Our survey teams map harbour approaches and the shelf from small boats without a crane. We need a small autonomous underwater vehicle that two people can carry, launch and recover.

1. Depth: 305 m in service, with a proof test at 3.8 MPa.
2. Endurance: 20 hours at 1.5 m/s with the sonar running, on 3.0 kWh aboard and a mean draw of 150 W.
3. Short runs at 2.3 m/s against a tide.
4. Mass ready for the sea: 70 kg at most. It must lie in a space 2.7 m long, 0.4 m wide and 0.4 m high.
5. For transport it comes apart by hand, without tools, into pieces of at most 0.8 m and 25 kg.
6. Two people carry it. Its whole weight may also hang from one handhold.
7. It steers itself in heading and depth.
8. It works in salt and fresh water up to 30 °C, with 3,000 hours in salt water between corrosion services.
9. If it stops, it floats up and can be found by light and radio. If it sinks, it can be found by sound.
10. It carries instruments that we supply:
   - two side-scan arrays, each 468 x 46 mm, with two M12 x 1 stems 372 mm apart, aimed 15° below the horizontal;
   - a Doppler log that looks straight down, needs a pocket of 130 x 96 mm with its floor 82 mm or less from the hull's axis, and has a 30 mm penetrator;
   - a modem transducer, 66 mm across, on an M12 x 1 stem, looking down.
11. Volume: 50 a year.
12. Cost aim: $30,000 each for structure, drives, wiring and assembly, without the instruments. Tooling may cost $20,000 in all.

**Design reasoning**

**What 305 m and 20 hours demand**

1. **Loads.** Sea pressure is 1025 x 9.81 x 305 = 3.07 MPa. Energy is 20 h x 150 W = 3.0 kWh. Ashore, the worst case is about 620 N on one handle.

2. **Power.** I assume a drag coefficient of 0.5 on the 190.5 mm hull's 0.0285 m².
   - At 1.5 m/s drag is 16 N. With 50% propeller and 80% motor efficiency that takes about 62 W.
   - Electronics take about 60 W, which leaves some 28 W for steering and losses.
   - At 2.3 m/s drag is 39 N and the shaft needs about 180 W.

**A slim hull that comes apart**

3. **Diameter.** The hull is 190.5 mm across and 2390 mm long. A 250 mm hull would be shorter, but has 1.7 times the frontal area. If drag follows area, survey power rises by over 40 W and breaks the 150 W budget.

4. **Wall.** The tubes are 6061-T6 with a bore of 178 mm, so the wall is 6.25 mm.
   - Hoop stress is about 3.07 x 95.25 / 6.25 = 47 MPa, so buckling governs.
   - An endless tube buckles at E/(4(1-ν²)) x (t/r)³ = 6.0 MPa.
   - At 5 mm the same sum gives 3.0 MPa, and the tube would depend on its end caps for support.
   - Titanium would resist corrosion better, but the cost aim rules it out.

5. **Five modules and a nose.** A one-piece hull fails the 0.8 m limit. The longest piece, the battery module, is 721 mm over its connector.

6. **One air space.** Pressure-tight ends on every module would need plates like the 13 mm nose bulkhead. That is 9 mm more on nine caps, or over 4 kg. Instead, the O-rings at each joint hold the sea out, and the 4 mm cap plates have hatches with breathers. The price is that a leak can spread. The bulkhead sees 154 MPa if counted as simply supported, before the local effect of its blind holes.

7. **Joints.** Bolted flanges need tools. Two channel halves with 15° flanks wedge the caps together under a stainless strap with an over-centre latch. A tapered pin clocks the joint before the O-rings grip. The connector's plug floats 0.7 mm each way.

**Room for cells, log and ballast**

8. **Battery.** Eight bought blocks of 378 Wh give 3024 Wh. They sit low in nine frames on four rails, in two packs, each with its own manager and 30 A fuse.

9. **Doppler log.** Its pocket floor lies 82 mm from the axis, inside the ordinary 89 mm bore. The tail hull therefore starts as thick tube, and an off-centre bore leaves 9 mm of keel. I estimate 145 MPa there at depth.

10. **Trim.** The hull displaces 61.1 litres, or 62.6 kg of seawater. A 3 kg keel bar and dry trim plates at three hatches bring it to an estimated 62.0 kg. For fresh water 1.5 kg come out.

**Steering with two servos**

11. **Fins in pairs.** Four separate servos would control roll, but each shaft would need its own thrust bearing against 78 mm² x 3.07 MPa = 239 N. A yoke joins two opposite shafts and sets those thrusts against each other.
    - Roll is left to the low ballast: 62.0 x 9.81 x 0.0113 = 7 Nm of righting at most, against 1.3 Nm from the motor.
    - The fins are also set 3° against the propeller's torque.

12. **Fin torque.** At 2.3 m/s a pair of fins carries about 38 N (0.0118 m² x 2.71 kPa x a lift coefficient of 1.2) at a lever of up to 20 mm, or 0.8 Nm. A 1 Nm servo through 60:17 teeth gives 1 x 3.53 x 0.8 = 2.8 Nm. The factor of 0.8 covers friction in mesh, bushes and seals; the rest is reserve. Travel is ±25°, with stops at 27°.

**Driving a shaft through the pressure wall**

13. **Motor.** A flat motor turns the propeller directly: 1.3 Nm at 2000 rpm is 272 W. The sprint needs about 0.85 Nm at that speed. A gearbox would add noise and a part to service.

14. **Shaft.** The 316 shaft runs in two 6000 ball bearings. The front one takes the thrust: about 240 N from the sea and 39 N from the propeller. Two spring-loaded PTFE seals with oil between them keep the water out, and an acetal bush steadies the end.

**Fittings, heat and corrosion**

15. **Hull fittings.** Each threaded fitting that passes through the hull lands on a spot face over an O-ring. The mast and arrays stand 0.8 mm off the skin on soft resin, so their seal faces touch first. The vacuum plug has a wing 18 mm long that stands 14 mm above the skin, because a plain head would lie under the skin and need a key. Its ring and the vacuum load it with an estimated 80 N, so turning it takes 80 x 0.15 x (5 + 9) mm = 0.17 Nm; finger and thumb at 25 N each, 14 mm apart, give 0.35 Nm. Vacuum and sea press it home, so it goes in greased, without threadlocker.

16. **Handles.** The 16 mm bar, counted as round and simply supported over 110 mm, sees 620 x 110/4 / 402 = 42 MPa at mid-span.

17. **Heat.** Fans on the computer and sonar processor move air along the sea-cooled tubes. I estimate a 60 °C processor in 30 °C water.

18. **Corrosion.** Bare rail seats, earth leads and bronze fingers tie the sections to four zincs on the tail. The nose bulkhead has its own.

19. **Cables.** One blind-mate connector at each joint between two modules carries power and data. No cable crosses a moving joint.

**Making 50 a year**

- Tubes, caps, clamp halves, tail cone and stern tube: turned and milled 6061-T6. The tail splits at 2070 mm so that a boring bar reaches both bores.
- Decks and hatches: laser-cut 5052. Rails: sawn bar, drilled and tapped.
- Fins, propeller, mast, fairing and cradle: printed PA12, which needs no tools.
- Cell frames: moulded PC-ABS V0 with 1° draft. At 450 a year they alone earn an injection mould.
- Steering sectors: laser-cut 316 blanks, hobbed.
- Bought: cells, motor, servos, electronics, connectors, seals, bearings, latches, beacon and strobe.

**Putting it together**

1. Fit each cap with its rings, connector, pins and earth lug.
2. Fit handles, sensors, mast and arrays to the empty tubes.
3. Load the decks on their rails, slide the tubes over, and close them with the second cap. In the battery module, thread the frames and cell blocks on the rails before the deck goes on.
4. Plug in the leads through the hatch openings, then fit hatches and trim.
5. In the tail cone, fit fin seals, bushes, yokes and shafts. Push the motor and servo core in from the front and the stern tube from aft, then add the tail hull and its front cap.
6. Fit fairing, fins and propeller.
7. Join the modules, latch the straps, draw a vacuum, proof and trim.

For service, let air in at the vacuum plug; then one latch frees a joint. The data drive comes out through a hatch behind it.

**Check against the brief**

1. Depth: to be tested, once the bulkhead is thicker. Estimated stresses at 3.8 MPa are about 190 MPa in the bulkhead and 180 MPa in the keel, against a yield of 240. A blind hole about doubles that locally: 380 MPa near the bulkhead's middle, so it needs about 17 mm of plate. The peak at the keel's 30 mm hole has to be worked out.
2. Endurance: energy met only with new cells, used to the end: 3024 Wh gives 20.2 h at 150 W. Question to the buyer: must aged cells last 20 hours too? If they keep 80%, that takes a draw of 121 W, or ten blocks in two modules: one would be 721 + 2 x 73.7 = 868 mm long. The draw is to be tested.
3. Sprint: to be tested. The motor has about 50% in hand on my drag estimate.
4. Mass: met on estimate, at 62.0 kg trimmed, of 70. Space: met, at 2390 x 286 x 334 mm in 2700 x 400 x 400.
5. Transport: length met at 721 of 800 mm. Working without tools is missed: the vacuum plug and the latches open by hand, but a tight joint may need a lever in its pry notches. Before release, each joint must get a built-in means of pushing it apart by hand; the model has only the notches. The force at a tight joint is to be tested. Then a screw or cam that gives it has to be worked into the 15 mm collars, clear of the clamp and the ring seats. The battery module is estimated at 22 of 25 kg, to be weighed.
6. Carrying: handle bar met at 42 MPa against 240. The complete lift is to be tested.
7. Steering: torque met on estimate, 2.8 Nm for 0.8, control to be tested. There is no active roll control, and the yokes pass each other by only about 0.65 mm at 25°, and by almost nothing with both at their stops. Either the stops must come in or the pads be cut back, with the tolerances added up.
8. Water and heat: trim for both waters is provided. The sea trim sinks below 62.0 / 61.1 = 1.015 kg/l, so brackish water needs its own. Temperature is to be tested. The zincs should last about 22 Ah / 5 mA = 4400 h, also to be tested.
9. Recovery: strobe, radio with reserve battery, and beacon are fitted. Lift is only 0.6 kg and there is no drop weight, so more than 0.6 litres of leakage sinks it. It needs a drop weight, unless the buyer accepts driving up on the leak alarm; that question is open. So is whether 12 V x 0.9 Ah / 4 W = 2.7 h of reserve for light and radio is enough. Floating is to be tested.
10. Instruments: met. Arrays 468 x 46 mm, stems 372 mm apart, 15° down; log pocket 130 x 96 mm, floor at 82 mm, hole 30 mm; transducer 66 mm on M12 x 1, facing down.
11. Volume: the processes suit 50 a year; machine and assembly hours have to be worked out.
12. Cost: not costed. The vehicle has to be priced against $30,000 and its tooling against $20,000. Aluminium, two servos, printed fairings and a single injection mould serve it.

design.py (build123d, millimetres) builds the pieces and their assembly, and ends with product, the parts list, where each made piece names the folder of its shop programs. Its other words: bodies: what moves as one, the first standing still; joins: how the copies of a body hold; joints: a tree, each at 0 in the pose drawn; couples: gears, screws, belts and cables; cables: drawn only; order: each copy with the way it comes from, and how far; show: about six seconds of the product at work; carries: the load of its use; yearly: how many are made in a year; spec: the ratings, loads, sizes and flows of such a product; drives: what moves each axis; balances: it walks, flies, swims or balances. Part 1 of 4:

FILE: design.py
"""Two-person-portable survey submersible for 305 m, 3.0 kWh version.

Stations (x) run aft from the nose tip. A roll angle runs from the top toward port (-y).
A profile is a list of (along, radius); a third number reaches that point by an arc of that radius.
"""
from functools import cache
from itertools import accumulate
from math import acos, asin, atan2, cos, degrees, hypot, pi, radians, sin, sqrt, tan

from build123d import *


# Hull
LENGTH = 2390
HULL_R = 190.5 / 2
TUBE_R = 89  # bore of the tube
AXIS_Z = 152  # the modem transducer is the lowest point
JOINTS = (171, 330, 852, 1541, 1734)  # front joints of the five modules
FORWARD, SONAR, BATTERY, POWER, TAIL = range(5)
NOSE_TIP_R, NOSE_WALL = 60, 7
TAPER_X, TAPER_R = 1980, 950  # the tail is one arc
CONE_X = 2070  # seam that keeps both bores within a boring bar's reach
FAIRING_X, FAIRING_END = 2252, 2361
EDGE = 0.5  # lead-in on spigots and bores
PLAY, PLASTIC_PLAY, PRINT_PLAY = 0.05, 0.15, 0.3  # a side: on metal spigots, in turned plastics, round sintered nylon

# End caps and band clamps; sizes from the joint plane
COLLAR, SPIGOT, PLATE = 15, 22, 4
CAP_END = COLLAR + SPIGOT
SEAT_R, SEAT_LENGTH = 90, 24  # seal seat in a tube
JOINT_R, CUP_R = 82.75, 76.5  # seal seat between modules; bore under its spigot
LEAD_IN = (4, 0.7)  # 10 degrees, for the O-rings
MOUTH_L, MOUTH_R = 5, SEAT_R + 0.9  # the O-rings pass the key notch without touching it
CORD, GROOVE_W, GLAND = 2.5, 3.3, 2.15  # rings of 60 Shore, greased and squeezed 14%, so that a hand pushes a joint home
TUBE_RING, JOINT_RING = (172, CORD), (158, CORD)  # stretched 2% onto their grooves
GROOVES = (7.5, 12.5)  # from a spigot's shoulder
LIP_R, LIP_W, CHANNEL_R, CHANNEL_W, FLANK = 92.5, 5, 90, 11, 15
CLAMP_R, CLAMP_GAP, CLAMP_CLEAR = 95.8, 6, 0.4
MODULE_BAND, BATTERY_BAND = 38, 46
STRAP_R, STRAP_T = CLAMP_R - 0.1, 0.8  # the latch draws the strap tight
STRAP_BREAK = 0.2  # on its rims and ends, which the hand meets
STRAP_GAP, LATCH_ROLL = 8, 260  # degrees; the latches lie to starboard
CLAMP_ROLLS = (0, 180)  # each half hangs on the strap by a screw in its middle
PRY_R, PRY_NOTCH = 91.5, (12, 2)  # a lever in either notch starts a joint apart
PIN_D, PIN_HOLE = 3, 2.98  # pressed in
DOWEL_IN, DOWEL_OUT = 6, 6
GUIDE_Y, GUIDE_D, GUIDE_L, GUIDE_TIP, GUIDE_STUD, GUIDE_THREAD = 66, 10, 31, (8, 5), (5, 4), 5.2  # the pin clocks a joint before its rings grip
GUIDE_BUSH_D, GUIDE_BUSH_L, GUIDE_BUSH_FLANGE, GUIDE_BORE = 14, 23, (17, 1.5), (10.2, 21)
KEY_X, KEY_DEPTH, NOTCH = 17.5, 3, (4.5, 3.2)
HATCH_WAY, HATCH_Z, HATCH_CORNER = (84, 82), -17, 16  # opening in each cap for the hand that reaches plugs, rail ends, trim and data drive
HATCH_T, HATCH_LAP, HATCH_ROUND, BREATHER_HOLE, BREATHER = 2, 8, 10, 20, (30, 0.3)
BULKHEAD_T, NOSE_SEAT_R, NOSE_SCREW_X = 13, 87.5, -39.5
NOSE_SCREW_ROLLS, NOSE_SCREW_R, NOSE_SUNK = (45, 135, 225, 315), 93.2, 1.3
FLOOD_D, VENT_D, VENT_X = 12, 8, 105
NOSE_THREAD, FACE_THREAD, LOG_THREAD, ANODE_THREAD, MOUNT_THREAD, STERN_THREAD = 12, 6.2, 8.2, 6.7, 7.2, 8.2  # blind M4

# Chassis
RAIL, RAIL_Y, RAIL_Z = 8, 56, 34
RAIL_SPOTS = [(y, z) for z in (-RAIL_Z, RAIL_Z) for y in (-RAIL_Y, RAIL_Y)]
PLATE_BACK, RAIL_SEAT, RAIL_LEAD, RAIL_THREAD = PLATE - SPIGOT, (11.5, 2), (1.5, 4.2), 9.2  # a counterbore centres each rail's chamfered end
RAIL_START = PLATE_BACK - RAIL_SEAT[1]
RAIL_DRAW = 0.2  # the rails are short by this, so that their screws draw the caps hard onto the tube
DECK_T, DECK_W, DECK_MARGIN, DECK_CORNER, WAY_D = 2, 120, 12, 4, 14
DECK_Z = RAIL / 2 - RAIL_Z
DECK_WINDOW = 60  # in the battery's deck; the last one is open to the rear, for the main plug and the fingers that push it home
PLUG_Z, PLUG_D, PLUG_SCREW_Y, PLUG_FLANGE, PLUG_BACK = 50, 30, 21, 2.5, 10
PLUG_NOSE, PLUG_FIT, PLUG_LEAD, PLUG_END_PLAY = 24, 0.15, 1, 1  # the caps' faces shut with the end play still left between plug and socket
PLUG_FLOAT, PLUG_WAY = 0.7, 31  # each way; the plug floats on two shoulder screws and follows the socket, which may lie 0.55 off
GASKET_T, GASKET_GAP = 1.5, 1  # foam under the plug's flange keeps the spray out
FLOAT_SHOULDER, FLOAT_HEAD, FLOAT_THREAD = 4, (8, 2), 4
PROBE_Z, TAIL_PROBE_Z, CONE_PROBE_Z, PROBE_SCREW_Y = -67.5, -60, -48.5, 14
PROBE_OUTLINE = [(-20, 6), (-20, -8), (-10, -20), (10, -20), (20, -8), (20, 6)]
BOARD_T, BOARD_INSET, STANDOFF, FOOT, HEADER, SOCKET_DEPTH, SOCKET_WALL = 1.6, 5, 10, 6, 8, 4, 1.2
PC104 = [(-42.86, -40), (-42.86, 40), (42.86, -36.2), (42.86, 37.46)]  # mounting holes of the PC/104 standard
# Units on the decks: module, stations, length, width, height, side of the deck
UNITS = {
    "Acoustic modem": (FORWARD, (222,), 96, 90, 24, 1),
    "Radio unit": (SONAR, (370,), 60, 70, 18, 1),
    "Main computer": (SONAR, (480,), 96, 90, 36, 1),
    "Ethernet switch": (SONAR, (590,), 70, 90, 20, 1),
    "Sonar processor": (SONAR, (715,), 120, 90, 28, 1),
    "Reserve battery": (SONAR, (370,), 76, 44, 20, -1),
    "Battery manager": (BATTERY, (1043, 1338), 120, 60, 18, 1),
    "Data drive": (POWER, (1642,), 84, 66, 16, -1),
    "Desiccant": (TAIL, (1775,), 40, 70, 20, 1),
    "Inertial unit": (TAIL, (1845,), 84, 80, 52, 1),
    "Motor driver": (TAIL, (2012,), 56, 84, 24, 1),
}
# Boards on standoffs: module, station, length, width, and where their connectors stand
POWER_BOARD, TAIL_BOARD = (POWER, 1610, 110, 90), (TAIL, 1936, 80, 80)
POWER_PLUGS = {"battery": (-42, 22), "tail": (42, 22), "hotel": (-42, -4), "12 V": (-42, -22), "reserve": (-35, -37), "switch": (-22, -37), "leak": (-8, -37),
               "alarm": (8, -37), "drive": (34, -37)}
TAIL_PLUGS = {"supply": (-22, 32), "rudder": (2, 32), "elevator": (18, 32), "link": (-22, -32), "leak": (-6, -32), "driver": (18, -32)}

# The cards that run hot carry a fan on their sink, which also drives the air along the sea-cooled tube
COOLED, FAN, FAN_PITCH, FAN_THREAD = ("Main computer", "Sonar processor"), (50, 10), 40, 8
FAN_HOLES = [(x * FAN_PITCH / 2, y * FAN_PITCH / 2) for x in (-1, 1) for y in (-1, 1)]

# Bond of all sections to the anodes
# Rail seats, earth points, the fingers' seats and tracks, the anodes' seats and the motor bulkhead's seat are masked from anodising and paint.
EARTH_POINT, LUG_T, LUG_RING, LUG_BARREL = (36, 56), 0.8, 7, (4, 7, 13)  # barrel: diameter, from, to
FINGER_ROLLS, FINGER_T, FINGER_W, FINGER_BEND, FINGER_HOLE = (45, 315), 0.6, 8, 1.5, 3.2
FINGER_HEEL, FINGER_RUNS, FINGER_SLOPES = 4, (11, 18, 7), (0, 75, 120)  # foot, arm and ramp, from corner to corner
FINGER_PRESS, FINGER_TRACK = 0.8, (32, 48)  # the crest is drawn into the bore by this, and presses with 4 N; its bare track, from the tube's rear end

# Battery
CELL_D, CELL_PITCH, BLOCK_L, BLOCKS = 21.3, 22, 71.2, 8
CELL_ROWS, CELL_BOTTOM = ((0, 1), (0.5, 1.5), (0, 1), (0.5, 1.5, 2.5), (0, 1, 2)), -70
ROW_PITCH = CELL_PITCH * sin(radians(60))
FRAME_T, FRAME_WEB, FRAME_R, FRAME_TOP, FRAME_PITCH, FRAME_X = 12.5, 2.2, TUBE_R - 0.5, 41, 73.7, 896
FRAME_XS = [FRAME_X + k * FRAME_PITCH for k in range(BLOCKS + 1)]
BLOCK_XS = [x + FRAME_PITCH / 2 for x in FRAME_XS[:-1]]
TERMINAL_Y, TERMINAL_Z = 40, 24

# Ports through the hull: spot face diameter, its radius from the axis, hole, pitch (none: stem and nut)
LARGE_PORT, STEM_PORT, SMALL_PORT = (24, 94.4, 12, 1), (24, 94.4, 12.5, None), (20, 94.5, 10, 1)
FACE_R = LARGE_PORT[1]
PORT_RING, SMALL_RING, LOG_RING, CAP_RING = (15, 2), (12, 1.5), (36, 2.5), (28, 2)
THREAD_IN, PORT_WALL, STEM_D, STEM_IN, STEM_BORE = 7, 23, 12, 17, 6
BOSS_D, BOSS_H, HEAD_D = LARGE_PORT[0] - 0.6, 1.3, 35.6  # a fitting stands in its spot face on a boss; its head overhangs the skin
SEAL_FIRST, BOND_LINE = 0.8, 0.1  # a fairing stands off by more than print and paint can add, so that its boss always lands on the spot face
STEM_NUT, STEM_WASHER_T = (18, 6), 4  # ISO 4035 M12: across flats, height
HANDLE_XS, HANDLE_SPAN, HANDLE_BAR, HANDLE_TOP, HANDLE_BEND, HANDLE_ROUND = (724, 1229, 1846), 110, 16, 160.5, 14, 6
FOOT_H, HANDLE_GRIP, HANDLE_SINK_D, FOOT_PIN_R = 11.6, 36, 9, 14.5
FOOT_XS = [x + side * HANDLE_SPAN / 2 for x in HANDLE_XS for side in (-1, 1)]
MAST_X, SOCKET_X, TRANSDUCER_X, SWITCH_X = 405, 565, 250, 272
# Mast: height above the spot face, middle of the chord aft of the stem, chord, thickness
MAST_ROWS = [(-7, -2, 94, 44), (4, 0, 86, 39), (18, 5, 77, 29), (35, 14, 76, 26), (52, 31, 94, 33), (65, 43, 128, 50), (74, 46, 144, 58), (82, 46, 143, 57), (88, 46, 132, 48)]
MAST_RIM = 74  # above it the head is clear resin, through which the strobe shines all round
MAST_POCKET, ANTENNA, STEM_FLANGE, STEM_UP = (112, 38, 5), (84, 24, 14), (BOSS_D, 4), 25
CAP_D, CAP_H, CAP_THREAD, SOCKET_FLANGE = 66, 11, 24, 3
FLUTES, FLUTE_D, FLUTE_DEPTH = 12, 8, 1.5
TRANSDUCER_D, SADDLE_T = 66, 3
WATER_SENSOR, DEPTH_SENSOR = (228, 115), (280, 28)  # station, roll
BATTERY_VALVE = (960, 325)  # lets out the gas of a failing cell
ARRAY_ENDS, ARRAY_W, ARRAY_ROLLS, ARRAY_STEM = (352, 820), 46, (105, 255), 186
ARRAY_ROWS = [(-5, 0, 0), (1, 1, 0), (6, 10, 2), (9.5, 24, 6), (11, 40, 12)]  # height above the skin, fairing of the ends and of the sides
ARRAY_X = sum(ARRAY_ENDS) / 2
ARRAY_STEMS = [(ARRAY_X + side * ARRAY_STEM, roll) for roll in ARRAY_ROLLS for side in (-1, 1)]
PORTS = {
    FORWARD: [(TRANSDUCER_X, 180, LARGE_PORT), (SWITCH_X, 0, LARGE_PORT), (*WATER_SENSOR, LARGE_PORT), (*DEPTH_SENSOR, SMALL_PORT)],
    SONAR: [(MAST_X, 0, STEM_PORT), *[(x, 0, LARGE_PORT) for x in (SOCKET_X, *FOOT_XS[:2])], *[(*spot, STEM_PORT) for spot in ARRAY_STEMS]],
    BATTERY: [*[(x, 0, LARGE_PORT) for x in FOOT_XS[2:4]], (*BATTERY_VALVE, SMALL_PORT)],
    POWER: [],
    TAIL: [(x, 0, LARGE_PORT) for x in FOOT_XS[4:]],
}
CONE_PORTS = [(2117, 0, (20, 81, 10, 1)), (2196, 12, (20, 67.5, 10, 1))]  # vacuum plug, relief valve
VACUUM_WING = (18, 6, 15)  # length, thickness, height; it stands 14 mm above the skin for finger and thumb
LOG_X, LOG_L, LOG_W, LOG_FLOOR, LOG_D, LOG_IN, LOG_SCREW = 1845, 130, 96, 82, 30, 24, (30, 38)
ANODE_SPOTS, ANODE_D, ANODE_T, ANODE_FLOOR = [(x, roll) for roll in (117, 243) for x in (1800, 1888)], 20, 4.5, 90.5
THICK_R, RELIEF_R, RELIEF_UP, RELIEF_END = 73, 81, 8, 174  # bores that leave 9 mm of keel under the Doppler log: 145 MPa at 305 m
TAIL_RECESSES = [(200, 284, 89), (284, 310, 87), (310, 326, 85)]  # from, to, radius
SEAM_PIN_R = 87.3

# Nose fittings
BEACON_D, BEACON_L, BEACON_Z, BEACON_SCREW, BEACON_FOOT, NOSE_ANODE_Z = 33, 100, 28, 26, 7, -45

# Ballast
# 62.0 kg in 61.1 litres floats level in the sea with 0.6 kg of lift. Its centre of mass lies 11.3 mm under that of buoyancy, which rights it with 7 Nm.
# The stacks lie dry on either side of the centre, and a shim sets the pitch within 1 degree.
# For fresh water 1.5 kg come out: the stacks of the sonar and power modules.
KEEL_BAR, KEEL_START, KEEL_TOP, KEEL_THREAD = (212, 60, 30), 372, -52, 12.2
KEEL_FRAME_XS, KEEL_FRAME_T, KEEL_FRAME_Y, KEEL_SCREW_Y = (417, 541), 16, 70, 15
TRIM_T, SHIM_T, TRIM_TOP, TRIM_PLAY, TRIM_SCREWS, TRIM_SCREW_L = 10, 2, -35, 1, [(-22, -46), (22, -46)], 80
FRONT_END, REAR_END = range(2)
TRIM = {(FORWARD, FRONT_END): (5, 1), (SONAR, REAR_END): (6, 0), (POWER, FRONT_END): (5, 2)}  # weights and shims behind a hatch

# Fins and their drive
FIN_X, FIN_ROLLS, FIN_RANGE = 2236, (0, 90, 180, 270), 25
FIN_LEAD, FIN_TRAIL, FIN_TIP_R, FIN_TIP_CHORD, FIN_THICK, FIN_GAP = 2206, 2288, 143, 53, 0.18, 2.4
FIN_SET = 3  # degrees on each shaft; the four fins take the propeller's torque, 0.4 Nm on survey and 1.2 at full speed
SHAFT_D, SHAFT_FIT, SHAFT_IN, SHAFT_OUT, SHAFT_FLAT = 10, 0.05, 22, 88, 3.5
SHANK_D, SHANK_CONE = 8, (39.5, 42.5)  # the cross hole passes the seal without touching it
COLLAR_D, COLLAR_TOP, FIN_SCREW_R, FIN_SCREW_Y = 13, 63.5, 74, 6.5
BUSH_D, BUSH_SEAT, BUSH_L, BUSH_FLANGE, FIN_GLAND, FIN_RING = 14, 57, 8.5, (18, 1.5), 3.2, (9.6, 2.4)
YOKE_W, YOKE_OUT, YOKE_BACK, YOKE_WEB, YOKE_FRONT, YOKE_WINDOW = 34, 33, 13, 4, 6.5, (29, 14)
YOKE_PAD = (8, 22)  # thickness and length of the web round the window, which bears the sea's 239 N on each fin shaft
CROSS_R = (SHAFT_IN + YOKE_OUT) / 2
GEAR_MODULE, PINION_TEETH, SECTOR_TEETH, GEAR_W, BACKLASH, GEAR_SKEW = 1, 17, 60, 6, 0.1, 7
SECTOR_HALF, SECTOR_RIM_R, SECTOR_HUB_R, SECTOR_NECK, SECTOR_SCREW_R = 33, 24, 13, 16, 8.5
MESH_PLAY = 0.15  # the teeth bottom 0.4 nearer; cone, frame, servo and screws scatter by 0.3 at the most, and the pinion may sit 0.07 off on its square
CENTRES = GEAR_MODULE * (PINION_TEETH + SECTOR_TEETH) / 2 + MESH_PLAY
SERVO_X, SERVO_Y, SERVO_Z = -CENTRES * cos(radians(GEAR_SKEW)), CENTRES * sin(radians(GEAR_SKEW)), 7
SERVO, SERVO_OFF, SERVO_EAR, SERVO_SQUARE = (40, 20, 24), -10, (17, 2.5), 5
PINION_SQUARE = SERVO_SQUARE + 0.1  # slips over a bought square of +-0.05; its screw clamps the pinion on the output's shoulder
SERVO_HOLES = [(SERVO_OFF + x, y) for x in (-24, 24) for y in (-5, 5)]
YOKE_STOP = 19.3  # servo frame and stern tube stop the yokes at 27 degrees, 1 mm short of the propeller shaft

# Propulsion
MOUNT_X, MOUNT_T, MOUNT_R, MOUNT_SCREW_R, MOUNT_ROLLS = 2098, 6, 81.5, 76, range(30, 360, 60)
MOUNT_WAYS, MOUNT_WAY_D, MOUNT_DOWEL_ROLL = [(0, 56), (-56, 0), (56, 0)], 18, 60
FRAME_FLANGE_R, FRAME_FLANGE, FRAME_SCREW_R, FRAME_DOWEL_HOLE = 42, 6.5, 37, 3.03
CORE_R, CORE_WALL, CORE_BORE_R, CORE_FOOT, CORE_NECK = 28, 3, 19, (33, 16), 52  # the servo frame's tube; its foot: radius and length
SERVO_PLAY, WINDOW_CORNER = 0.5, 3
MOTOR_D, MOTOR_L, MOTOR_PILOT, MOTOR_SCREW_R, MOTOR_SHAFT = 90, 45, 35, 24, 26
CONE_BORE, CONE_KNEE, CONE_THROAT, YOKE_ROOM = 70, 90, (157, 54), (186, 43)
SLEEVE_X, SLEEVE_L, SLEEVE_D, SLEEVE_STEP, SLEEVE_SET, SLEEVE_PIN = 2106, 40, 22, 19, 9, 29
DRIVE_X, DRIVE_D, JOURNAL_D, FORK = 2127, 12, 10, (12, 3.15)
FORK_MOUTH, PROP_SEAT_D, CHROME = 9, 9, 0.025
STERN_X, STERN_R, STERN_SEAT_R, STERN_FLANGE, STERN_SCREW_R, STERN_BODY_R, STERN_L = 2270, 32, 46.5, (44, 5), 39, 17, 90
STERN_RING, STERN_GLAND, STERN_GROOVES, STERN_LEAD = (59, CORD), 2, (-11.5, -6), 2
BEARING, BEARING_XS, CIRCLIP = (10, 26, 8), (-11.2, 22), (27.2, 1.2, 1.3)
SEAL, SEAL_XS, OIL_X, STERN_BUSH_X, STERN_BUSH_D = (10, 19, 5), (48, 61), 57, 66, 20
E_CLIP, CLIP_GROOVE_W, CLIP_PLAY = (7, 14, 0.9), 0.95, 0.05  # DIN 6799 size 7: groove 0.94 +0.05 wide; it starts clear of the bearing's face
FAIRING_SCREW_X, FAIRING_SCREW_R, FAIRING_WALL, SLIT, FAIRING_RECESS = 2341, 19, 3, (2290, 2), (16, 8.2)
FAIRING_VENT = (12, 6)  # at the highest and the lowest point of the flooded room, under the rudders' roots
HUB_X, HUB_L, HUB_RS, DRIVE_PIN_X, NUT_THREAD = 2362, 14, (15, 11.5), 2364, 7
PROP_R, PROP_PITCH, BLADES, PROP_RAKE, PROP_ROLL = 71, 120, 3, 10, -7
# Blade: radius, chord, thickness
BLADE_ROWS = [(9, 14, 6.5), (18, 19, 6), (28, 25, 4.8), (40, 28, 3.8), (52, 26, 3), (61, 22, 2.3), (67, 16.5, 1.9), (70, 10, 1.5), (PROP_R, 5, 1.2)]

# Threads: coarse pitch and clearance hole
PITCH = {3: 0.5, 4: 0.7, 5: 0.8, 6: 1}
CLEAR = {3: 3.4, 4: 4.5, 5: 5.5}

UP, DOWN = (Align.CENTER, Align.CENTER, Align.MIN), (Align.CENTER, Align.CENTER, Align.MAX)
CUT = Mode.SUBTRACT


# Shared features

def tail_r(station):
    """Radius of the skin on the taper."""
    return HULL_R - TAPER_R + sqrt(TAPER_R**2 - (station - TAPER_X) ** 2)


def radial(x, roll, r):
    """A place at radius r, its z pointing outward."""
    return Pos(x, 0, 0) * Rot(roll, 0, 0) * Pos(0, 0, r)


def aft(x, y=0, z=0):
    """A place whose z points aft; its x lies athwartships and its y up."""
    return Location(Plane((x, y, z), x_dir=(0, 1, 0), z_dir=(1, 0, 0)))


def fore(x, y=0, z=0):
    """A place whose z points forward; its x lies athwartships and its y up."""
    return Location(Plane((x, y, z), x_dir=(0, -1, 0), z_dir=(-1, 0, 0)))


def section(outside, inside=None, plane=Plane.XY):
    """Half section of a turned piece: about X on Plane.XY, about Z on Plane.ZX."""
    inside = inside or [(outside[0][0], 0), (outside[-1][0], 0)]
    with BuildSketch(plane) as sketch:
        with BuildLine():
            for a, b in [*zip(outside, outside[1:]), *zip(inside, inside[1:]), (outside[0], inside[0][:2]), (outside[-1], inside[-1][:2])]:
                if len(b) == 3:
                    RadiusArc(a[:2], b[:2], b[2])
                elif hypot(a[0] - b[0], a[1] - b[1]) > 1e-6:
                    Line(a[:2], b)
        make_face()
    return sketch.sketch


def band(start, end, r0, r1, plane=Plane.XY):
    """Section of a plain ring or groove."""
    return section([(start, r1), (end, r1)], [(start, r0), (end, r0)], plane)


def on_circle(r, rolls):
    return [(-r * sin(radians(roll)), r * cos(radians(roll))) for roll in rolls]


def mirrored(profile):
    return [(-x, r) for x, r in reversed(profile)]


def drill(d, depth):
    Cylinder(d / 2, depth, align=DOWN, mode=CUT)


def sink(d, height=12):
    """Spot face or counterbore above the current places."""
    Cylinder(d / 2, height, align=UP, mode=CUT)


def tap(d, depth):
    """Blind thread, drilled three pitches deeper."""
    drill(d, depth)
    drill(d - PITCH[d], depth + 3 * PITCH[d])


def countersink(d, sunk=0):
    """Seat of an ISO 10642 head that lies flush, or sunk."""
    Cone(d / 2, 1.12 * d + sunk, 0.62 * d + sunk, align=DOWN, mode=CUT)


def lead_in(d):
    """Chamfer at the mouth of a bore."""
    Cone(d / 2, d / 2 + EDGE, EDGE, align=DOWN, mode=CUT)


def face_groove(ring):
    """Inner radius, outer radius and depth of the groove for a face O-ring."""
    return ring[0] / 2, ring[0] / 2 + 1.35 * ring[1], 0.75 * ring[1]


def cut_face_groove(ring):
    r0, r1, depth = face_groove(ring)
    revolve(band(0, depth, r0, r1, Plane.ZX), Axis.Z, mode=CUT)


def ring_grooves(shoulder, way, seat_r):
    """The two O-ring grooves of a spigot: from, to, radius."""
    return [(*sorted((shoulder + way * g, shoulder + way * (g + GROOVE_W))), seat_r - GLAND) for g in GROOVES]


def cut_grooves(grooves):
    for start, end, r in grooves:
        revolve(band(start, end, r, r + 5), Axis.X, mode=CUT)


def cut_ports(ports, origin):
    for station, roll, (face_d, face_r, hole_d, _) in ports:
        with Locations(radial(station - origin, roll, face_r)):
            sink(face_d)
            drill(hole_d, PORT_WALL)


def corners(length, width):
    """Mounting holes of a unit or board."""
    return [(x * (length / 2 - BOARD_INSET), y * (width / 2 - BOARD_INSET)) for x in (-1, 1) for y in (-1, 1)]


def unit_holes(name):
    return PC104 if name == "Main computer" else corners(*UNITS[name][2:4])


# Nose

NOSE_L = JOINTS[FORWARD] - COLLAR
NOSE_FLANK_R = (NOSE_L**2 + HULL_R**2 - 2 * NOSE_L * NOSE_TIP_R) / (2 * (HULL_R - NOSE_TIP_R))
NOSE_BLEND = atan2(NOSE_FLANK_R - HULL_R, NOSE_L - NOSE_TIP_R)
SOCKET_FLOOR = PLATE - CAP_END
BULKHEAD_FACE = SOCKET_FLOOR - BULKHEAD_T
NOSE_STEP, NOSE_FLAT_R = JOINTS[FORWARD] + BULKHEAD_FACE - 1, 25


def nose_arcs(wall, start_r, end_x):
    """Tip arc and flank arc, at a depth under the skin."""
    tip, flank = NOSE_TIP_R - wall, NOSE_FLANK_R - wall
    return [(NOSE_TIP_R - sqrt(tip**2 - start_r**2), start_r), (NOSE_TIP_R - tip * cos(NOSE_BLEND), tip * sin(NOSE_BLEND), tip),
            (end_x, HULL_R - NOSE_FLANK_R + sqrt(flank**2 - (NOSE_L - end_x) ** 2), flank)]


NOSE_OUT = nose_arcs(0, FLOOD_D / 2, NOSE_L)
NOSE_ROOM = [*nose_arcs(NOSE_WALL, NOSE_FLAT_R, NOSE_STEP), (NOSE_STEP, NOSE_SEAT_R), (NOSE_L - EDGE, NOSE_SEAT_R), (NOSE_L, NOSE_SEAT_R + EDGE)]


@cache
def make_nose_cone():
    """Flooded shell with a hole at the tip and a vent above and below."""
    with BuildPart() as nose:
        revolve(section(NOSE_OUT, [NOSE_OUT[0], (NOSE_ROOM[0][0], FLOOD_D / 2), *NOSE_ROOM]), Axis.X)
        with Locations([radial(VENT_X, roll, HULL_R) for roll in (0, 180)]):
            drill(VENT_D, 20)
        with Locations([radial(JOINTS[FORWARD] + NOSE_SCREW_X, roll, NOSE_SCREW_R + NOSE_SUNK) for roll in NOSE_SCREW_ROLLS]):
            drill(CLEAR[4], 10)
            countersink(4, NOSE_SUNK)
    return nose.part


# End caps and clamps

def flank_x(r):
    return LIP_W + (LIP_R - r) * tan(radians(FLANK))


CHANNEL = [(LIP_W, LIP_R), (flank_x(CHANNEL_R), CHANNEL_R), (CHANNEL_W, CHANNEL_R), (CHANNEL_W, HULL_R)]
RIM = [(0, LIP_R), *CHANNEL, (COLLAR, HULL_R)]
TUBE_SPIGOT = [(COLLAR, SEAT_R - PLAY), (CAP_END - EDGE, SEAT_R - PLAY), (CAP_END, SEAT_R - PLAY - EDGE)]
JOINT_SPIGOT = [(0, JOINT_R - PLAY), (SPIGOT - EDGE, JOINT_R - PLAY), (SPIGOT, JOINT_R - PLAY - EDGE)]
SOCKET_ROOM = [(SOCKET_FLOOR, JOINT_R), (-LEAD_IN[0], JOINT_R), (0, JOINT_R + LEAD_IN[1])]
SPIGOT_ROOM = [(PLATE_BACK, CUP_R), (LIP_W, CUP_R), (LIP_W + JOINT_R - CUP_R, JOINT_R), (CAP_END, JOINT_R)]
NOSE_SPIGOT_R = NOSE_SEAT_R - PLASTIC_PLAY
NOSE_SPIGOT = [(BULKHEAD_FACE, NOSE_SPIGOT_R - EDGE), (BULKHEAD_FACE + EDGE, NOSE_SPIGOT_R), (-COLLAR, NOSE_SPIGOT_R)]
PLUG_SCREWS = [(y, PLUG_Z) for y in (-PLUG_SCREW_Y, PLUG_SCREW_Y)]
PROBE_SCREWS = [(y, PROBE_Z) for y in (-PROBE_SCREW_Y, PROBE_SCREW_Y)]
BEACON_SCREWS = [(0, BEACON_Z + side * BEACON_SCREW) for side in (-1, 1)]
HATCH_SCREWS = [(y * HATCH_WAY[0] / 2, HATCH_Z + z * HATCH_WAY[1] / 2) for y in (-1, 1) for z in (-1, 1)]
FINGER_PATH = [*accumulate([Vector(run, 0).rotate(Axis.Z, slope) for run, slope in zip(FINGER_RUNS, FINGER_SLOPES)], initial=Vector(-FINGER_HEEL, FINGER_T / 2))]
FINGER_REACH = FINGER_PATH[2].X + FINGER_T / 2  # from its screw to its crest
FINGER_SCREW_R, TAIL_FINGER_SCREW_R = [bore + FINGER_PRESS - FINGER_REACH for bore in (TUBE_R, CUP_R)]
FINGER_SCREWS, TAIL_FINGER_SCREWS = on_circle(FINGER_SCREW_R, FINGER_ROLLS), on_circle(TAIL_FINGER_SCREW_R, FINGER_ROLLS)


def cut_plate(x, holes):
    """Holes of (diameter, spots) through a plate whose aft face lies at x."""
    for d, spots in holes:
        with Locations([aft(x, y, z) for y, z in spots]):
            drill(d, MOUNT_T)


def hatch_way(inset=0):
    with BuildSketch() as way:
        with Locations((0, HATCH_Z)):
            RectangleRounded(*[size - 2 * inset for size in HATCH_WAY], max(HATCH_CORNER - inset, 1))
    return way.sketch


def cut_rail_seats(place, x):
    with Locations([place(x, y, z) for y, z in RAIL_SPOTS]):
        drill(*RAIL_SEAT)


@cache
def make_spigot_cap():
    """Front cap of a module: one spigot for the joint, one for the tube."""
    with BuildPart() as cap:
        revolve(section([*mirrored(JOINT_SPIGOT), *RIM, *TUBE_SPIGOT], [(-SPIGOT, 0), (PLATE_BACK, 0), *SPIGOT_ROOM]), Axis.X)
        cut_grooves(ring_grooves(0, -1, JOINT_R) + ring_grooves(COLLAR, 1, SEAT_R))
        extrude(aft(-SPIGOT) * hatch_way(), PLATE, mode=CUT)
        cut_plate(PLATE_BACK, [(CLEAR[4], RAIL_SPOTS), (PLUG_WAY, [(0, PLUG_Z)]), (3, PLUG_SCREWS + HATCH_SCREWS + [EARTH_POINT]), (GUIDE_BUSH_D, [(GUIDE_Y, 0)])])
        cut_rail_seats(aft, PLATE_BACK)
        with Locations(fore(0, -PRY_R), fore(0, PRY_R)):
            drill(*PRY_NOTCH)
        with Locations(radial(KEY_X, 0, SEAT_R - PLAY)):
            drill(PIN_HOLE, KEY_DEPTH)
    return cap.part


@cache
def make_socket_cap():
    """Rear cap of a module."""
    with BuildPart() as cap:
        revolve(section(mirrored(RIM + TUBE_SPIGOT), [(-CAP_END, 0), (SOCKET_FLOOR, 0), *SOCKET_ROOM]), Axis.X)
        cut_grooves(ring_grooves(-COLLAR, -1, SEAT_R))
        extrude(aft(-CAP_END) * hatch_way(), PLATE, mode=CUT)
        cut_plate(SOCKET_FLOOR, [(CLEAR[4], RAIL_SPOTS), (PLUG_D, [(0, PLUG_Z)]), (3, PLUG_SCREWS + PROBE_SCREWS + HATCH_SCREWS + FINGER_SCREWS + [EARTH_POINT]),
                                 (GUIDE_STUD[0], [(GUIDE_Y, 0)])])
        cut_rail_seats(fore, -CAP_END)
        with Locations(radial(-KEY_X, 0, SEAT_R - PLAY)):
            drill(PIN_HOLE, KEY_DEPTH)
    return cap.part


@cache
def make_nose_bulkhead():
    """Closes the pressure hull in front; all its holes are blind."""
    with BuildPart() as bulkhead:
        revolve(section(NOSE_SPIGOT + mirrored(RIM), [(BULKHEAD_FACE, 0), (SOCKET_FLOOR, 0), *SOCKET_ROOM]), Axis.X)
        with Locations(aft(SOCKET_FLOOR, GUIDE_Y)):
            tap(GUIDE_STUD[0], GUIDE_THREAD)
        with Locations([radial(NOSE_SCREW_X, roll, NOSE_SEAT_R) for roll in NOSE_SCREW_ROLLS]):
            tap(4, NOSE_THREAD)
        with Locations([fore(BULKHEAD_FACE, y, z) for y, z in BEACON_SCREWS]):
            tap(4, FACE_THREAD)
        with Locations(fore(BULKHEAD_FACE, 0, NOSE_ANODE_Z)):
            tap(4, ANODE_THREAD)
    return bulkhead.part


def hatch(holes):
    """Cover on a cap's joint face; its breather stops spray, but lets gas and vacuum pass along the hull."""
    with BuildPart() as cover:
        with BuildSketch():
            with Locations((0, HATCH_Z)):
                RectangleRounded(*[size + 2 * HATCH_LAP for size in HATCH_WAY], HATCH_ROUND)
            for d, spots in [(BREATHER_HOLE, [(0, 0)]), (CLEAR[3], HATCH_SCREWS), *holes]:
                with Locations(spots):
                    Circle(d / 2, mode=CUT)
        extrude(amount=HATCH_T)
    return cover.part


@cache
def make_hatch():
    return hatch([])


@cache
def make_trim_hatch():
    return hatch([(CLEAR[5], TRIM_SCREWS)])


@cache
def make_breather():
    with BuildPart() as patch:
        Cylinder(BREATHER[0] / 2, BREATHER[1], align=DOWN)
    return patch.part


@cache
def make_guide_pin():
    """Tapered locating pin with a threaded stud."""
    with BuildPart() as pin:
        revolve(section([(-GUIDE_STUD[1], GUIDE_STUD[0] / 2), (0, GUIDE_STUD[0] / 2), (0, GUIDE_D / 2), (GUIDE_L - GUIDE_TIP[0], GUIDE_D / 2), (GUIDE_L, GUIDE_TIP[1] / 2)], plane=Plane.ZX), Axis.Z)
        key_socket(GUIDE_L, 3, 3)
    return pin.part


PRESS = 0.03  # a side, on acetal bushes and the shaft seals
GUIDE_BUSH_OUT = [(-GUIDE_BUSH_L, GUIDE_BUSH_D / 2 - 0.2), (-PLATE - 2, GUIDE_BUSH_D / 2 - 0.2), (-PLATE - 1, GUIDE_BUSH_D / 2 + PRESS), (0, GUIDE_BUSH_D / 2 + PRESS),
                  (0, GUIDE_BUSH_FLANGE[0] / 2), (GUIDE_BUSH_FLANGE[1], GUIDE_BUSH_FLANGE[0] / 2)]
GUIDE_BUSH_IN = [(-GUIDE_BORE[1], GUIDE_BORE[0] / 2), (0, GUIDE_BORE[0] / 2), (GUIDE_BUSH_FLANGE[1], GUIDE_BORE[0] / 2 + GUIDE_BUSH_FLANGE[1])]


@cache
def make_guide_bush():
    """Blind, so that no spray gets into a loose module."""
    with BuildPart() as bush:
        revolve(section(GUIDE_BUSH_OUT, [(-GUIDE_BUSH_L, 0), (-GUIDE_BORE[1], 0), *GUIDE_BUSH_IN], Plane.ZX), Axis.Z)
    return bush.part


@cache
def make_bond_finger():
    """Leaf spring that presses on a bare track in the tube's bore, behind the seals; x points outward, and the tube rides up its ramp."""
    with BuildPart() as finger:
        with BuildLine(Plane.XZ):
            FilletPolyline(*[(p.X, p.Y) for p in FINGER_PATH], radius=FINGER_BEND + FINGER_T / 2)
        with BuildSketch(Plane.YZ.offset(-FINGER_HEEL)):
            Rectangle(FINGER_W, FINGER_T, align=(Align.CENTER, Align.MIN))
        sweep()
        sink(FINGER_HOLE, FINGER_T)
    return finger.part


@cache
def make_earth_lug():
    """Ring terminal; its barrel lies along x."""
    d, start, end = LUG_BARREL
    with BuildPart() as lug:
        with BuildSketch():
            Circle(LUG_RING / 2)
            Rectangle(end, d - 1, align=(Align.MIN, Align.CENTER))
            Circle(1.6, mode=CUT)
        extrude(amount=LUG_T)
        with Locations(aft(start, 0, d / 2)):
            Cylinder(d / 2, end - start, align=UP)
            sink(d / 2, end - start)
    return lug.part


HOOK = [(flank_x(LIP_R + EDGE), LIP_R + EDGE), (flank_x(CHANNEL_R + CLAMP_CLEAR), CHANNEL_R + CLAMP_CLEAR), (CHANNEL_W - CLAMP_CLEAR, CHANNEL_R + CLAMP_CLEAR)]


@cache
def make_clamp_half():
    """Channel whose flanks wedge the lips of two caps together."""
    half_w = HOOK[-1][0]
    with BuildPart() as half:
        revolve(section([(-half_w, CLAMP_R), (half_w, CLAMP_R)], mirrored(HOOK) + HOOK), Axis.X)
        split(bisect_by=Plane.XY.offset(CLAMP_GAP / 2))
        with Locations(radial(0, 0, CLAMP_R)):
            drill(3, CLAMP_R - LIP_R)
    return half.part


def arc_strip(r0, r1, start, end):
    """Section of a curved strip between two roll angles."""
    def point(r, roll):
        return -r * sin(radians(roll)), r * cos(radians(roll))

    with BuildSketch(Plane.YZ) as sketch:
        with BuildLine():
            for r in (r0, r1):
                ThreePointArc(point(r, start), point(r, (start + end) / 2), point(r, end))
            for roll in (start, end):
                Line(point(r0, roll), point(r1, roll))
        make_face()
    return sketch.sketch


def strap(width):
    with BuildPart() as hoop:
        extrude(arc_strip(STRAP_R, STRAP_R + STRAP_T, STRAP_GAP / 2, 360 - STRAP_GAP / 2), width / 2, both=True)
        chamfer(hoop.edges(), STRAP_BREAK)
        with Locations([radial(0, roll - LATCH_ROLL, STRAP_R + STRAP_T) for roll in CLAMP_ROLLS]):
            drill(CLEAR[3], 2 * STRAP_T)
    return hoop.part


@cache
def make_module_strap():
    return strap(MODULE_BAND)


@cache
def make_battery_strap():
    return strap(BATTERY_BAND)


LATCH_R, BAIL_D, BAIL_ROLLS, BAIL_UP = STRAP_R + STRAP_T, 2.5, (-9, 16), 2.8


@cache
def make_latch():
    """Over-centre draw latch, shut: base, ears, lever, and a bail that pulls below the lever's pivot; two nuts set its length."""
    with BuildPart() as latch:
        extrude(arc_strip(LATCH_R, LATCH_R + 1.2, 5, 22), 9, both=True)
        extrude(arc_strip(LATCH_R + 1, LATCH_R + 6.5, 6, 19), 8, both=True)
        extrude(arc_strip(LATCH_R + 1.2, LATCH_R + 6.5, 6, 19), 6.5, both=True, mode=CUT)
        extrude(arc_strip(LATCH_R + 5.8, LATCH_R + 7, 7, 36), 8.5, both=True)
        with Locations(radial(0, 8.5, LATCH_R + 4.2) * Rot(0, 90, 0)):
            Cylinder(1.3, 17.6)
        with Locations([radial(0, roll, LATCH_R + BAIL_UP) * Rot(0, 90, 0) for roll in BAIL_ROLLS]):
            Cylinder(BAIL_D / 2, 22)
        for x in (-11.5, 9.5):
            extrude(Pos(x, 0, 0) * arc_strip(LATCH_R + 1.4, LATCH_R + 4.2, BAIL_ROLLS[0] - 1, BAIL_ROLLS[1] + 4), 2, dir=(1, 0, 0))
        with Locations([Pos(x, 0, 0) * radial(0, BAIL_ROLLS[1] + 2, LATCH_R + BAIL_UP) * Rot(90, 0, 0) for x in (-10.5, 10.5)]):
            Cylinder(2.2, 2)
    return latch.part


@cache
def make_latch_keeper():
    heel = BAIL_ROLLS[0] + degrees(asin(BAIL_D / 2 / (LATCH_R + BAIL_UP)))
    with BuildPart() as keeper:
        extrude(arc_strip(LATCH_R, LATCH_R + 1.2, -17, -5), 8, both=True)
        extrude(arc_strip(LATCH_R + 1, LATCH_R + 5.4, heel, heel + 1.5), 6, both=True)
        extrude(arc_strip(LATCH_R + 4.2, LATCH_R + 5.4, heel - 2, heel + 1), 6, both=True)
    return keeper.part


# Hull tubes; the origin lies in the module's front joint

SEAT = [(COLLAR, MOUTH_R), (COLLAR + MOUTH_L, MOUTH_R), (COLLAR + GROOVES[0], SEAT_R), (COLLAR + SEAT_LENGTH, SEAT_R)]
SEAT_RUN_OUT = (COLLAR + SEAT_LENGTH + 2, TUBE_R)


def module_length(module):
    return JOINTS[module + 1] - JOINTS[module]


def cut_notches(*ends):
    """Each takes a cap's key pin, and lies under the strap."""
    with BuildSketch(Plane.XY.offset(SEAT_R), mode=Mode.PRIVATE) as notch:
        with Locations([(x, 0) for x in ends]):
            SlotOverall(2 * NOTCH[0], NOTCH[1])
    extrude(notch.sketch, 10, mode=CUT)


def hull_tube(module):
    length, front = module_length(module), [*SEAT, SEAT_RUN_OUT]
    with BuildPart() as tube:
        revolve(section([(COLLAR, HULL_R), (length - COLLAR, HULL_R)], front + [(length + x, r) for x, r in mirrored(front)]), Axis.X)
        cut_ports(PORTS[module], JOINTS[module])
        cut_notches(COLLAR, length - COLLAR)
    return tube.part


@cache
def make_forward_hull():
    return hull_tube(FORWARD)


@cache
def make_sonar_hull():
    return hull_tube(SONAR)


@cache
def make_battery_hull():
    return hull_tube(BATTERY)


@cache
def make_power_hull():
    return hull_tube(POWER)


TAIL_SEAM = CONE_X - JOINTS[TAIL]
TAIL_OUT = [(COLLAR, HULL_R), (TAPER_X - JOINTS[TAIL], HULL_R), (TAIL_SEAM, tail_r(CONE_X), TAPER_R), *[(TAIL_SEAM + x, r) for x, r in JOINT_SPIGOT]]
TAIL_MOUTH = [(TAIL_RECESSES[-1][1], CUP_R), (TAIL_SEAM + SPIGOT, CUP_R)]
LOG_SCREWS = [(x * LOG_SCREW[0], y * LOG_SCREW[1]) for x in (-1, 1) for y in (-1, 1)]


@cache
def make_tail_hull():
    origin = JOINTS[TAIL]
    keel = radial(LOG_X - origin, 180, LOG_FLOOR)
    with BuildPart() as hull:
        revolve(section(TAIL_OUT, [*SEAT, (SEAT[-1][0], THICK_R), (TAIL_MOUTH[0][0], THICK_R), *TAIL_MOUTH]), Axis.X)
        cut_grooves(ring_grooves(TAIL_SEAM, 1, JOINT_R))
        for start, end, r in TAIL_RECESSES:
            revolve(band(start, end, THICK_R - 1, r), Axis.X, mode=CUT)
        with Locations(aft(RELIEF_END, 0, RELIEF_UP)):
            drill(2 * RELIEF_R, RELIEF_END - COLLAR)
        with BuildSketch(Plane(keel)):
            SlotOverall(LOG_L, LOG_W)
        extrude(amount=20, mode=CUT)
        with Locations(keel):
            drill(LOG_D, 20)
            with Locations(LOG_SCREWS):
                tap(4, LOG_THREAD)
        with Locations([radial(x - origin, roll, ANODE_FLOOR) for x, roll in ANODE_SPOTS]):
            sink(ANODE_D + 0.4)
            tap(4, ANODE_THREAD)
        with Locations(aft(TAIL_SEAM, 0, SEAM_PIN_R)):
            drill(PIN_HOLE, DOWEL_IN)
        cut_ports(PORTS[TAIL], origin)
        cut_notches(COLLAR)
    return hull.part


CONE_L, MOUNT_SEAT = STERN_X - CONE_X, MOUNT_X + MOUNT_T - CONE_X
CONE_OUT = [(0, tail_r(CONE_X)), (FAIRING_X - CONE_X, tail_r(FAIRING_X), TAPER_R), (FAIRING_X - CONE_X, STERN_SEAT_R), (CONE_L - EDGE, STERN_SEAT_R), (CONE_L, STERN_SEAT_R - EDGE)]
CONE_ROOM = [(0, JOINT_R + LEAD_IN[1]), (LEAD_IN[0], JOINT_R), (SEAT_LENGTH, JOINT_R), (SEAT_LENGTH + 2, MOUNT_R), (MOUNT_SEAT, MOUNT_R), (MOUNT_SEAT, CONE_BORE),
             (CONE_KNEE, CONE_BORE), CONE_THROAT, (CONE_THROAT[0], YOKE_ROOM[1])]
CONE_MOUTH = [(YOKE_ROOM[0], STERN_R), (CONE_L - STERN_LEAD, STERN_R), (CONE_L, STERN_R + LEAD_IN[1])]
GLAND_FLOOR = BUSH_SEAT - BUSH_L - FIN_GLAND
MOUNT_SCREWS, STERN_SCREWS = on_circle(MOUNT_SCREW_R, MOUNT_ROLLS), on_circle(STERN_SCREW_R, range(0, 360, 60))
MOUNT_DOWEL, = on_circle(MOUNT_SCREW_R, [MOUNT_DOWEL_ROLL])


@cache
def make_tail_cone():
    with BuildPart() as cone:
        revolve(section(CONE_OUT, [*CONE_ROOM, YOKE_ROOM, *CONE_MOUTH]), Axis.X)
        with Locations([radial(FIN_X - CONE_X, roll, BUSH_SEAT) for roll in FIN_ROLLS]):
            sink(BUSH_FLANGE[0] + 0.4)
            drill(BUSH_D, BUSH_SEAT - GLAND_FLOOR)
            lead_in(BUSH_D)
            drill(SHAFT_D + 0.2, 20)
        with Locations([fore(MOUNT_SEAT, y, z) for y, z in MOUNT_SCREWS]):
            tap(4, MOUNT_THREAD)
        with Locations([aft(CONE_L, y, z) for y, z in STERN_SCREWS]):
            tap(4, STERN_THREAD)
        with Locations(fore(0, 0, SEAM_PIN_R)):
            drill(PIN_D + 0.2, DOWEL_OUT + 1)
        with Locations(fore(MOUNT_SEAT, *MOUNT_DOWEL)):
            drill(PIN_HOLE, DOWEL_IN)
        cut_ports(CONE_PORTS, CONE_X)
    return cone.part


@cache
def make_tail_fairing():
    """Flooded cover over the stern tube, with a slit on each side, a vent above and a drain below."""
    length, seat, nose = FAIRING_END - FAIRING_X, STERN_X - FAIRING_X, FAIRING_SCREW_X - FAIRING_X - 10
    bore = STERN_SEAT_R + PRINT_PLAY
    inside = [(0, bore + EDGE), (EDGE, bore), (seat, bore), (nose, tail_r(FAIRING_X + nose) - FAIRING_WALL, TAPER_R), (nose, STERN_BODY_R + PRINT_PLAY),
              *[(seat + x, r + PRINT_PLAY) for x, r in STERN_OUT[-2:]], (length, STERN_OUT[-1][1] + PRINT_PLAY)]
    with BuildPart() as fairing:
        revolve(section([(0, tail_r(FAIRING_X)), (length, tail_r(FAIRING_END), TAPER_R)], inside), Axis.X)
        with BuildSketch():
            with Locations((seat + FAIRING_VENT[0] / 2 - EDGE, 0)):
                SlotOverall(*FAIRING_VENT)
        extrude(amount=HULL_R, both=True, mode=CUT)
        for roll in (90, 270):
            seat = radial(FAIRING_SCREW_X - FAIRING_X, roll, FAIRING_SCREW_R)
            with BuildSketch(Plane(seat)):
                SlotOverall(*FAIRING_RECESS)
                Rectangle(FAIRING_RECESS[0], SLIT[1], align=(Align.MAX, Align.CENTER))
            extrude(amount=20, mode=CUT)
            with Locations(seat):
                drill(CLEAR[4], 4)
        with BuildSketch(Plane.XZ):
            SlotArc(Edge.make_line((SLIT[0] - FAIRING_X, 0), (nose - 2, 0)), SLIT[1])
        extrude(amount=HULL_R, both=True, mode=CUT)
    return fairing.part


# Chassis

KEEL_SCREWS = [(x, y) for x in KEEL_FRAME_XS for y in (-KEEL_SCREW_Y, KEEL_SCREW_Y)]
RAIL_END = [(0, RAIL_LEAD[1]), (RAIL_LEAD[0], RAIL_LEAD[1] + RAIL_LEAD[0])]


def rail_length(module):
    return (MOUNT_X - JOINTS[TAIL] if module == TAIL else module_length(module) - CAP_END) + RAIL_SEAT[1] - RAIL_START - RAIL_DRAW


def deck_ends(module):
    """Stations of a deck's ends."""
    if module == BATTERY:
        return FRAME_XS[0] - FRAME_T / 2, FRAME_XS[-1] + FRAME_T / 2
    start = JOINTS[module] + PLATE_BACK
    if module == TAIL:  # the Doppler log's lead comes up in front of it
        return start + 30, MOUNT_X - MOTOR_L - 6
    return start + 6, JOINTS[module + 1] - CAP_END - DECK_MARGIN


def deck_screws(module):
    """Stations of the screws that hold a deck on its rails."""
    if module == BATTERY:
        return FRAME_XS
    start, end = deck_ends(module)
    gaps = round((end - start) / 200)
    return [start + DECK_MARGIN + k * (end - start - 2 * DECK_MARGIN) / gaps for k in range(gaps + 1)]

def deck_holes(module):
    """Diameter, station and y of each hole in a deck."""
    holes = [(CLEAR[3], x, y) for x in deck_screws(module) for y in (-RAIL_Y, RAIL_Y)]
    holes += [(CLEAR[3], x + dx, y) for name, (m, xs, *_) in UNITS.items() if m == module for x in xs for dx, y in unit_holes(name)]
    holes += [(4.2, x + dx, y) for m, x, length, width in (POWER_BOARD, TAIL_BOARD) if m == module for dx, y in corners(length, width)]
    if module == BATTERY:
        return holes + [(WAY_D, x, TERMINAL_Y) for x in BLOCK_XS] + [(DECK_WINDOW, x, 0) for x in (BLOCK_XS[0], FRAME_XS[4], BLOCK_XS[-1])]
    return holes + [(CLEAR[5], x, y) for x, y in KEEL_SCREWS if module == SONAR]


def rail(module):
    start = JOINTS[module] + RAIL_START
    with BuildPart() as bar:
        Box(rail_length(module), RAIL, RAIL, align=(Align.MIN, Align.CENTER, Align.CENTER))
        revolve(section(RAIL_END + [(rail_length(module) + x, r) for x, r in mirrored(RAIL_END)]), Axis.X, mode=Mode.INTERSECT)
        with Locations(fore(0), aft(rail_length(module))):
            tap(4, RAIL_THREAD)
        with Locations([(x - start, 0, RAIL / 2) for x in deck_screws(module)]):
            drill(3, RAIL)
    return bar.part


def deck(module):
    start, end = deck_ends(module)
    with BuildPart() as plate:
        with BuildSketch() as outline:
            RectangleRounded(end - start, DECK_W + 2 * DECK_T, DECK_CORNER, align=(Align.MIN, Align.CENTER))
            for d, x, y in deck_holes(module):
                with Locations((x - start, y)):
                    Circle(d / 2, mode=CUT)
            if module == BATTERY:
                with Locations((BLOCK_XS[-1] - start, 0)):
                    Rectangle(FRAME_PITCH, DECK_WINDOW, align=(Align.MIN, Align.CENTER), mode=CUT)
                fillet(outline.vertices().group_by(Axis.X)[-1].sort_by(Axis.Y)[1:3], DECK_CORNER)
        extrude(amount=DECK_T)
    return plate.part


@cache
def make_forward_rail():
    return rail(FORWARD)


@cache
def make_sonar_rail():
    return rail(SONAR)


@cache
def make_battery_rail():
    return rail(BATTERY)


@cache
def make_power_rail():
    return rail(POWER)


@cache
def make_tail_rail():
    return rail(TAIL)


@cache
def make_forward_deck():
    return deck(FORWARD)


@cache
def make_sonar_deck():
    return deck(SONAR)


@cache
def make_battery_deck():
    return deck(BATTERY)


@cache
def make_power_deck():
    return deck(POWER)


@cache
def make_tail_deck():
    return deck(TAIL)


# Battery

CELLS = sorted({(side * k * CELL_PITCH, CELL_BOTTOM + n * ROW_PITCH) for n, row in enumerate(CELL_ROWS) for k in row for side in (-1, 1)})


def block_outline(margin):
    """The line through a block's outer cells, grown by a margin."""
    half = [(k * CELL_PITCH, CELL_BOTTOM + n * ROW_PITCH) for k, n in ((1, 0), (1.5, 1), (1.5, 3), (2.5, 3), (2, 4))]
    with BuildSketch(Plane.YZ) as sketch:
        Polygon(*half, *mirrored(half), align=None)
        offset(amount=margin)
    return sketch.sketch


@cache
def make_cell_block():
    """21 cells of size 21700, welded 7S3P, with insulated end strips and a terminal for power, cell taps and thermistor."""
    with BuildPart() as block:
        with Locations([aft(0, y, z) for y, z in CELLS]):
            Cylinder(CELL_D / 2, BLOCK_L - 0.6)
        for side in (-1, 1):
            extrude(Pos(side * BLOCK_L / 2, 0, 0) * block_outline(6), 0.4, dir=(-side, 0, 0))
        with Locations((0, TERMINAL_Y, TERMINAL_Z)):
            Box(16, 10, 10, align=DOWN)
    return block.part


DRAFT, FRAME_RIB, FRAME_FILLET, RAIL_PLAY, CELL_PLAY = 1, 2, 0.5, 0.2, 0.3
FRAME_CORNER, RELIEF_PITCH = FRAME_WEB / 2, 7.2  # inside radius between walls; a relief of that radius clears each edge of a rail
RAIL_SLEEVE, RAIL_SLEEVE_CORNER = 2 * (FRAME_TOP - RAIL_Z), FRAME_CORNER + FRAME_WEB
RIM_KNEE = (2 * CELL_PITCH, CELL_BOTTOM + 2.5 * ROW_PITCH)  # under the widest row of cells


def rim_outline(wall):
    """A side of the rim round a block, with both knees rounded."""
    with BuildSketch(Plane.YZ) as sketch:
        add(Plane.YZ.to_local_coords(block_outline(CELL_D / 2 + CELL_PLAY + wall)))
        knees = sketch.vertices().sort_by(lambda v: hypot(abs(v.X) - RIM_KNEE[0], v.Y - RIM_KNEE[1]))[:2]
        fillet(knees, FRAME_CORNER + FRAME_RIB - wall)
    return sketch.sketch


@cache
def cell_frame_blank():
    """Moulded web with a rim on each side for the end of a block; it rides on the rails and bears on the tube."""
    rim, slope = (FRAME_T - FRAME_WEB) / 2, tan(radians(DRAFT))
    with BuildPart() as frame:
        with BuildSketch(Plane.YZ):
            Circle(FRAME_R)
            with Locations((0, -FRAME_R)):
                Circle(4, mode=CUT)  # lets water run to the leak probe
        extrude(amount=FRAME_WEB / 2, both=True)
        for side in (-1, 1):
            root, edge, way = Pos(side * FRAME_WEB / 2, 0, 0), Pos(side * FRAME_T / 2, 0, 0), Vector(side, 0, 0)
            extrude(root * rim_outline(FRAME_RIB), rim, way, taper=DRAFT)
            extrude(edge * rim_outline(0), rim, -way, taper=DRAFT, mode=CUT)
            with BuildSketch(Plane.YZ.offset(side * FRAME_WEB / 2)):
                with Locations(RAIL_SPOTS + [(y, RAIL_Z + FRAME_FILLET) for y in (-RAIL_Y, RAIL_Y)]):  # the upper sleeves run up into the deck's seat
                    RectangleRounded(RAIL_SLEEVE, RAIL_SLEEVE, RAIL_SLEEVE_CORNER)
            extrude(amount=rim, dir=way, taper=DRAFT)
            with BuildSketch(Plane.YZ.offset(side * FRAME_T / 2)):
                with Locations(RAIL_SPOTS):
                    Rectangle(*2 * [RAIL + 2 * RAIL_PLAY + FRAME_T * slope])
            extrude(amount=FRAME_T / 2, dir=-way, taper=DRAFT, mode=CUT)
            with Locations([Plane((0, y, z), z_dir=way).location for y, z in RAIL_SPOTS]):
                with GridLocations(RELIEF_PITCH, RELIEF_PITCH, 2, 2):
                    Cone(FRAME_CORNER, FRAME_CORNER + FRAME_T * slope, FRAME_T, align=UP, mode=CUT)
        extrude(block_outline(1), FRAME_T, both=True, mode=CUT)
        webs = frame.faces().filter_by(Plane.YZ).sort_by(SortBy.AREA)
        roots = [seat.outer_wire() for seat in webs[-4:-2]] + [wire for land in webs[-2:] for wire in land.inner_wires()]
        fillet([edge for wire in roots for edge in wire.edges()], FRAME_FILLET)
        with BuildSketch(Plane.XZ):  # seat of the deck, drafted beyond the web
            top = [(FRAME_WEB / 2, FRAME_TOP), (FRAME_T, FRAME_TOP - (FRAME_T - FRAME_WEB / 2) * slope), (FRAME_T, HULL_R)]
            Polygon(*top, *mirrored(top), align=None)
        extrude(amount=HULL_R, both=True, mode=CUT)
        with BuildSketch(Plane.YZ):
            with Locations((0, FRAME_TOP)):
                RectangleRounded(88, 34, 6)
        extrude(amount=FRAME_T, both=True, mode=CUT)
    return frame.part


@cache
def make_cell_frame():
    with BuildPart() as frame:
        add(cell_frame_blank())
        with Locations([(0, y, FRAME_TOP) for y in (-RAIL_Y, RAIL_Y)]):
            drill(CLEAR[3], 4)
    return frame.part


# Handles, mast and other fittings; the origin lies in the spot face

FOOT_OUT = [(-THREAD_IN, STEM_D / 2 - 0.7), (0.7 - THREAD_IN, STEM_D / 2), (0, STEM_D / 2), (0, BOSS_D / 2), (BOSS_H, BOSS_D / 2), (BOSS_H, HEAD_D / 2), (3, HEAD_D / 2), (3, 17), (FOOT_H, 9.5, -16)]
FOOT_RELIEF, FOOT_THREAD = (-1.5, 0, STEM_D / 2 - 0.7), 10.5
HANDLE_H = HANDLE_TOP - FACE_R - FOOT_H


@cache
def make_handle_foot():
    """Screws into the hull over an O-ring; a pin spanner turns it."""
    with BuildPart() as foot:
        revolve(section(FOOT_OUT, plane=Plane.ZX), Axis.Z)
        revolve(band(*FOOT_RELIEF, 7, Plane.ZX), Axis.Z, mode=CUT)
        cut_face_groove(PORT_RING)
        with Locations((0, 0, FOOT_H)):
            tap(5, FOOT_THREAD)
        with Locations([(x, 0, 0) for x in (-FOOT_PIN_R, FOOT_PIN_R)]):
            sink(3)
    return foot.part


def handle_outline(run_out=0):
    """Side view of a handle, its legs run out below the feet."""
    with BuildSketch(Plane.XZ) as outline:
        RectangleRounded(HANDLE_SPAN + HANDLE_BAR, 2 * HANDLE_H, HANDLE_BEND + HANDLE_BAR / 2)
        RectangleRounded(HANDLE_SPAN - HANDLE_BAR, 2 * (HANDLE_H - HANDLE_BAR), HANDLE_BEND - HANDLE_BAR / 2 + 1, mode=CUT)
        with Locations((0, -run_out)):
            Rectangle(2 * HANDLE_SPAN, HANDLE_H, align=(Align.CENTER, Align.MAX), mode=CUT)
    return outline.sketch


@cache
def make_handle():
    with BuildPart() as handle:
        extrude(handle_outline(), HANDLE_BAR / 2, both=True)
        fillet([edge for edge in handle.edges().filter_by(Axis.Y, reverse=True) if edge.center().Z > 1], HANDLE_ROUND)
        with Locations([(side * HANDLE_SPAN / 2, 0, HANDLE_GRIP) for side in (-1, 1)]):
            sink(HANDLE_SINK_D, HANDLE_H)
            drill(CLEAR[5], HANDLE_GRIP)
    return handle.part


def hull_below(gap):
    """The hull as seen from a spot face, for cutting a saddle."""
    with Locations(Pos(0, 0, -FACE_R) * Rot(0, 90, 0)):
        Cylinder(HULL_R + gap, 600, mode=CUT)
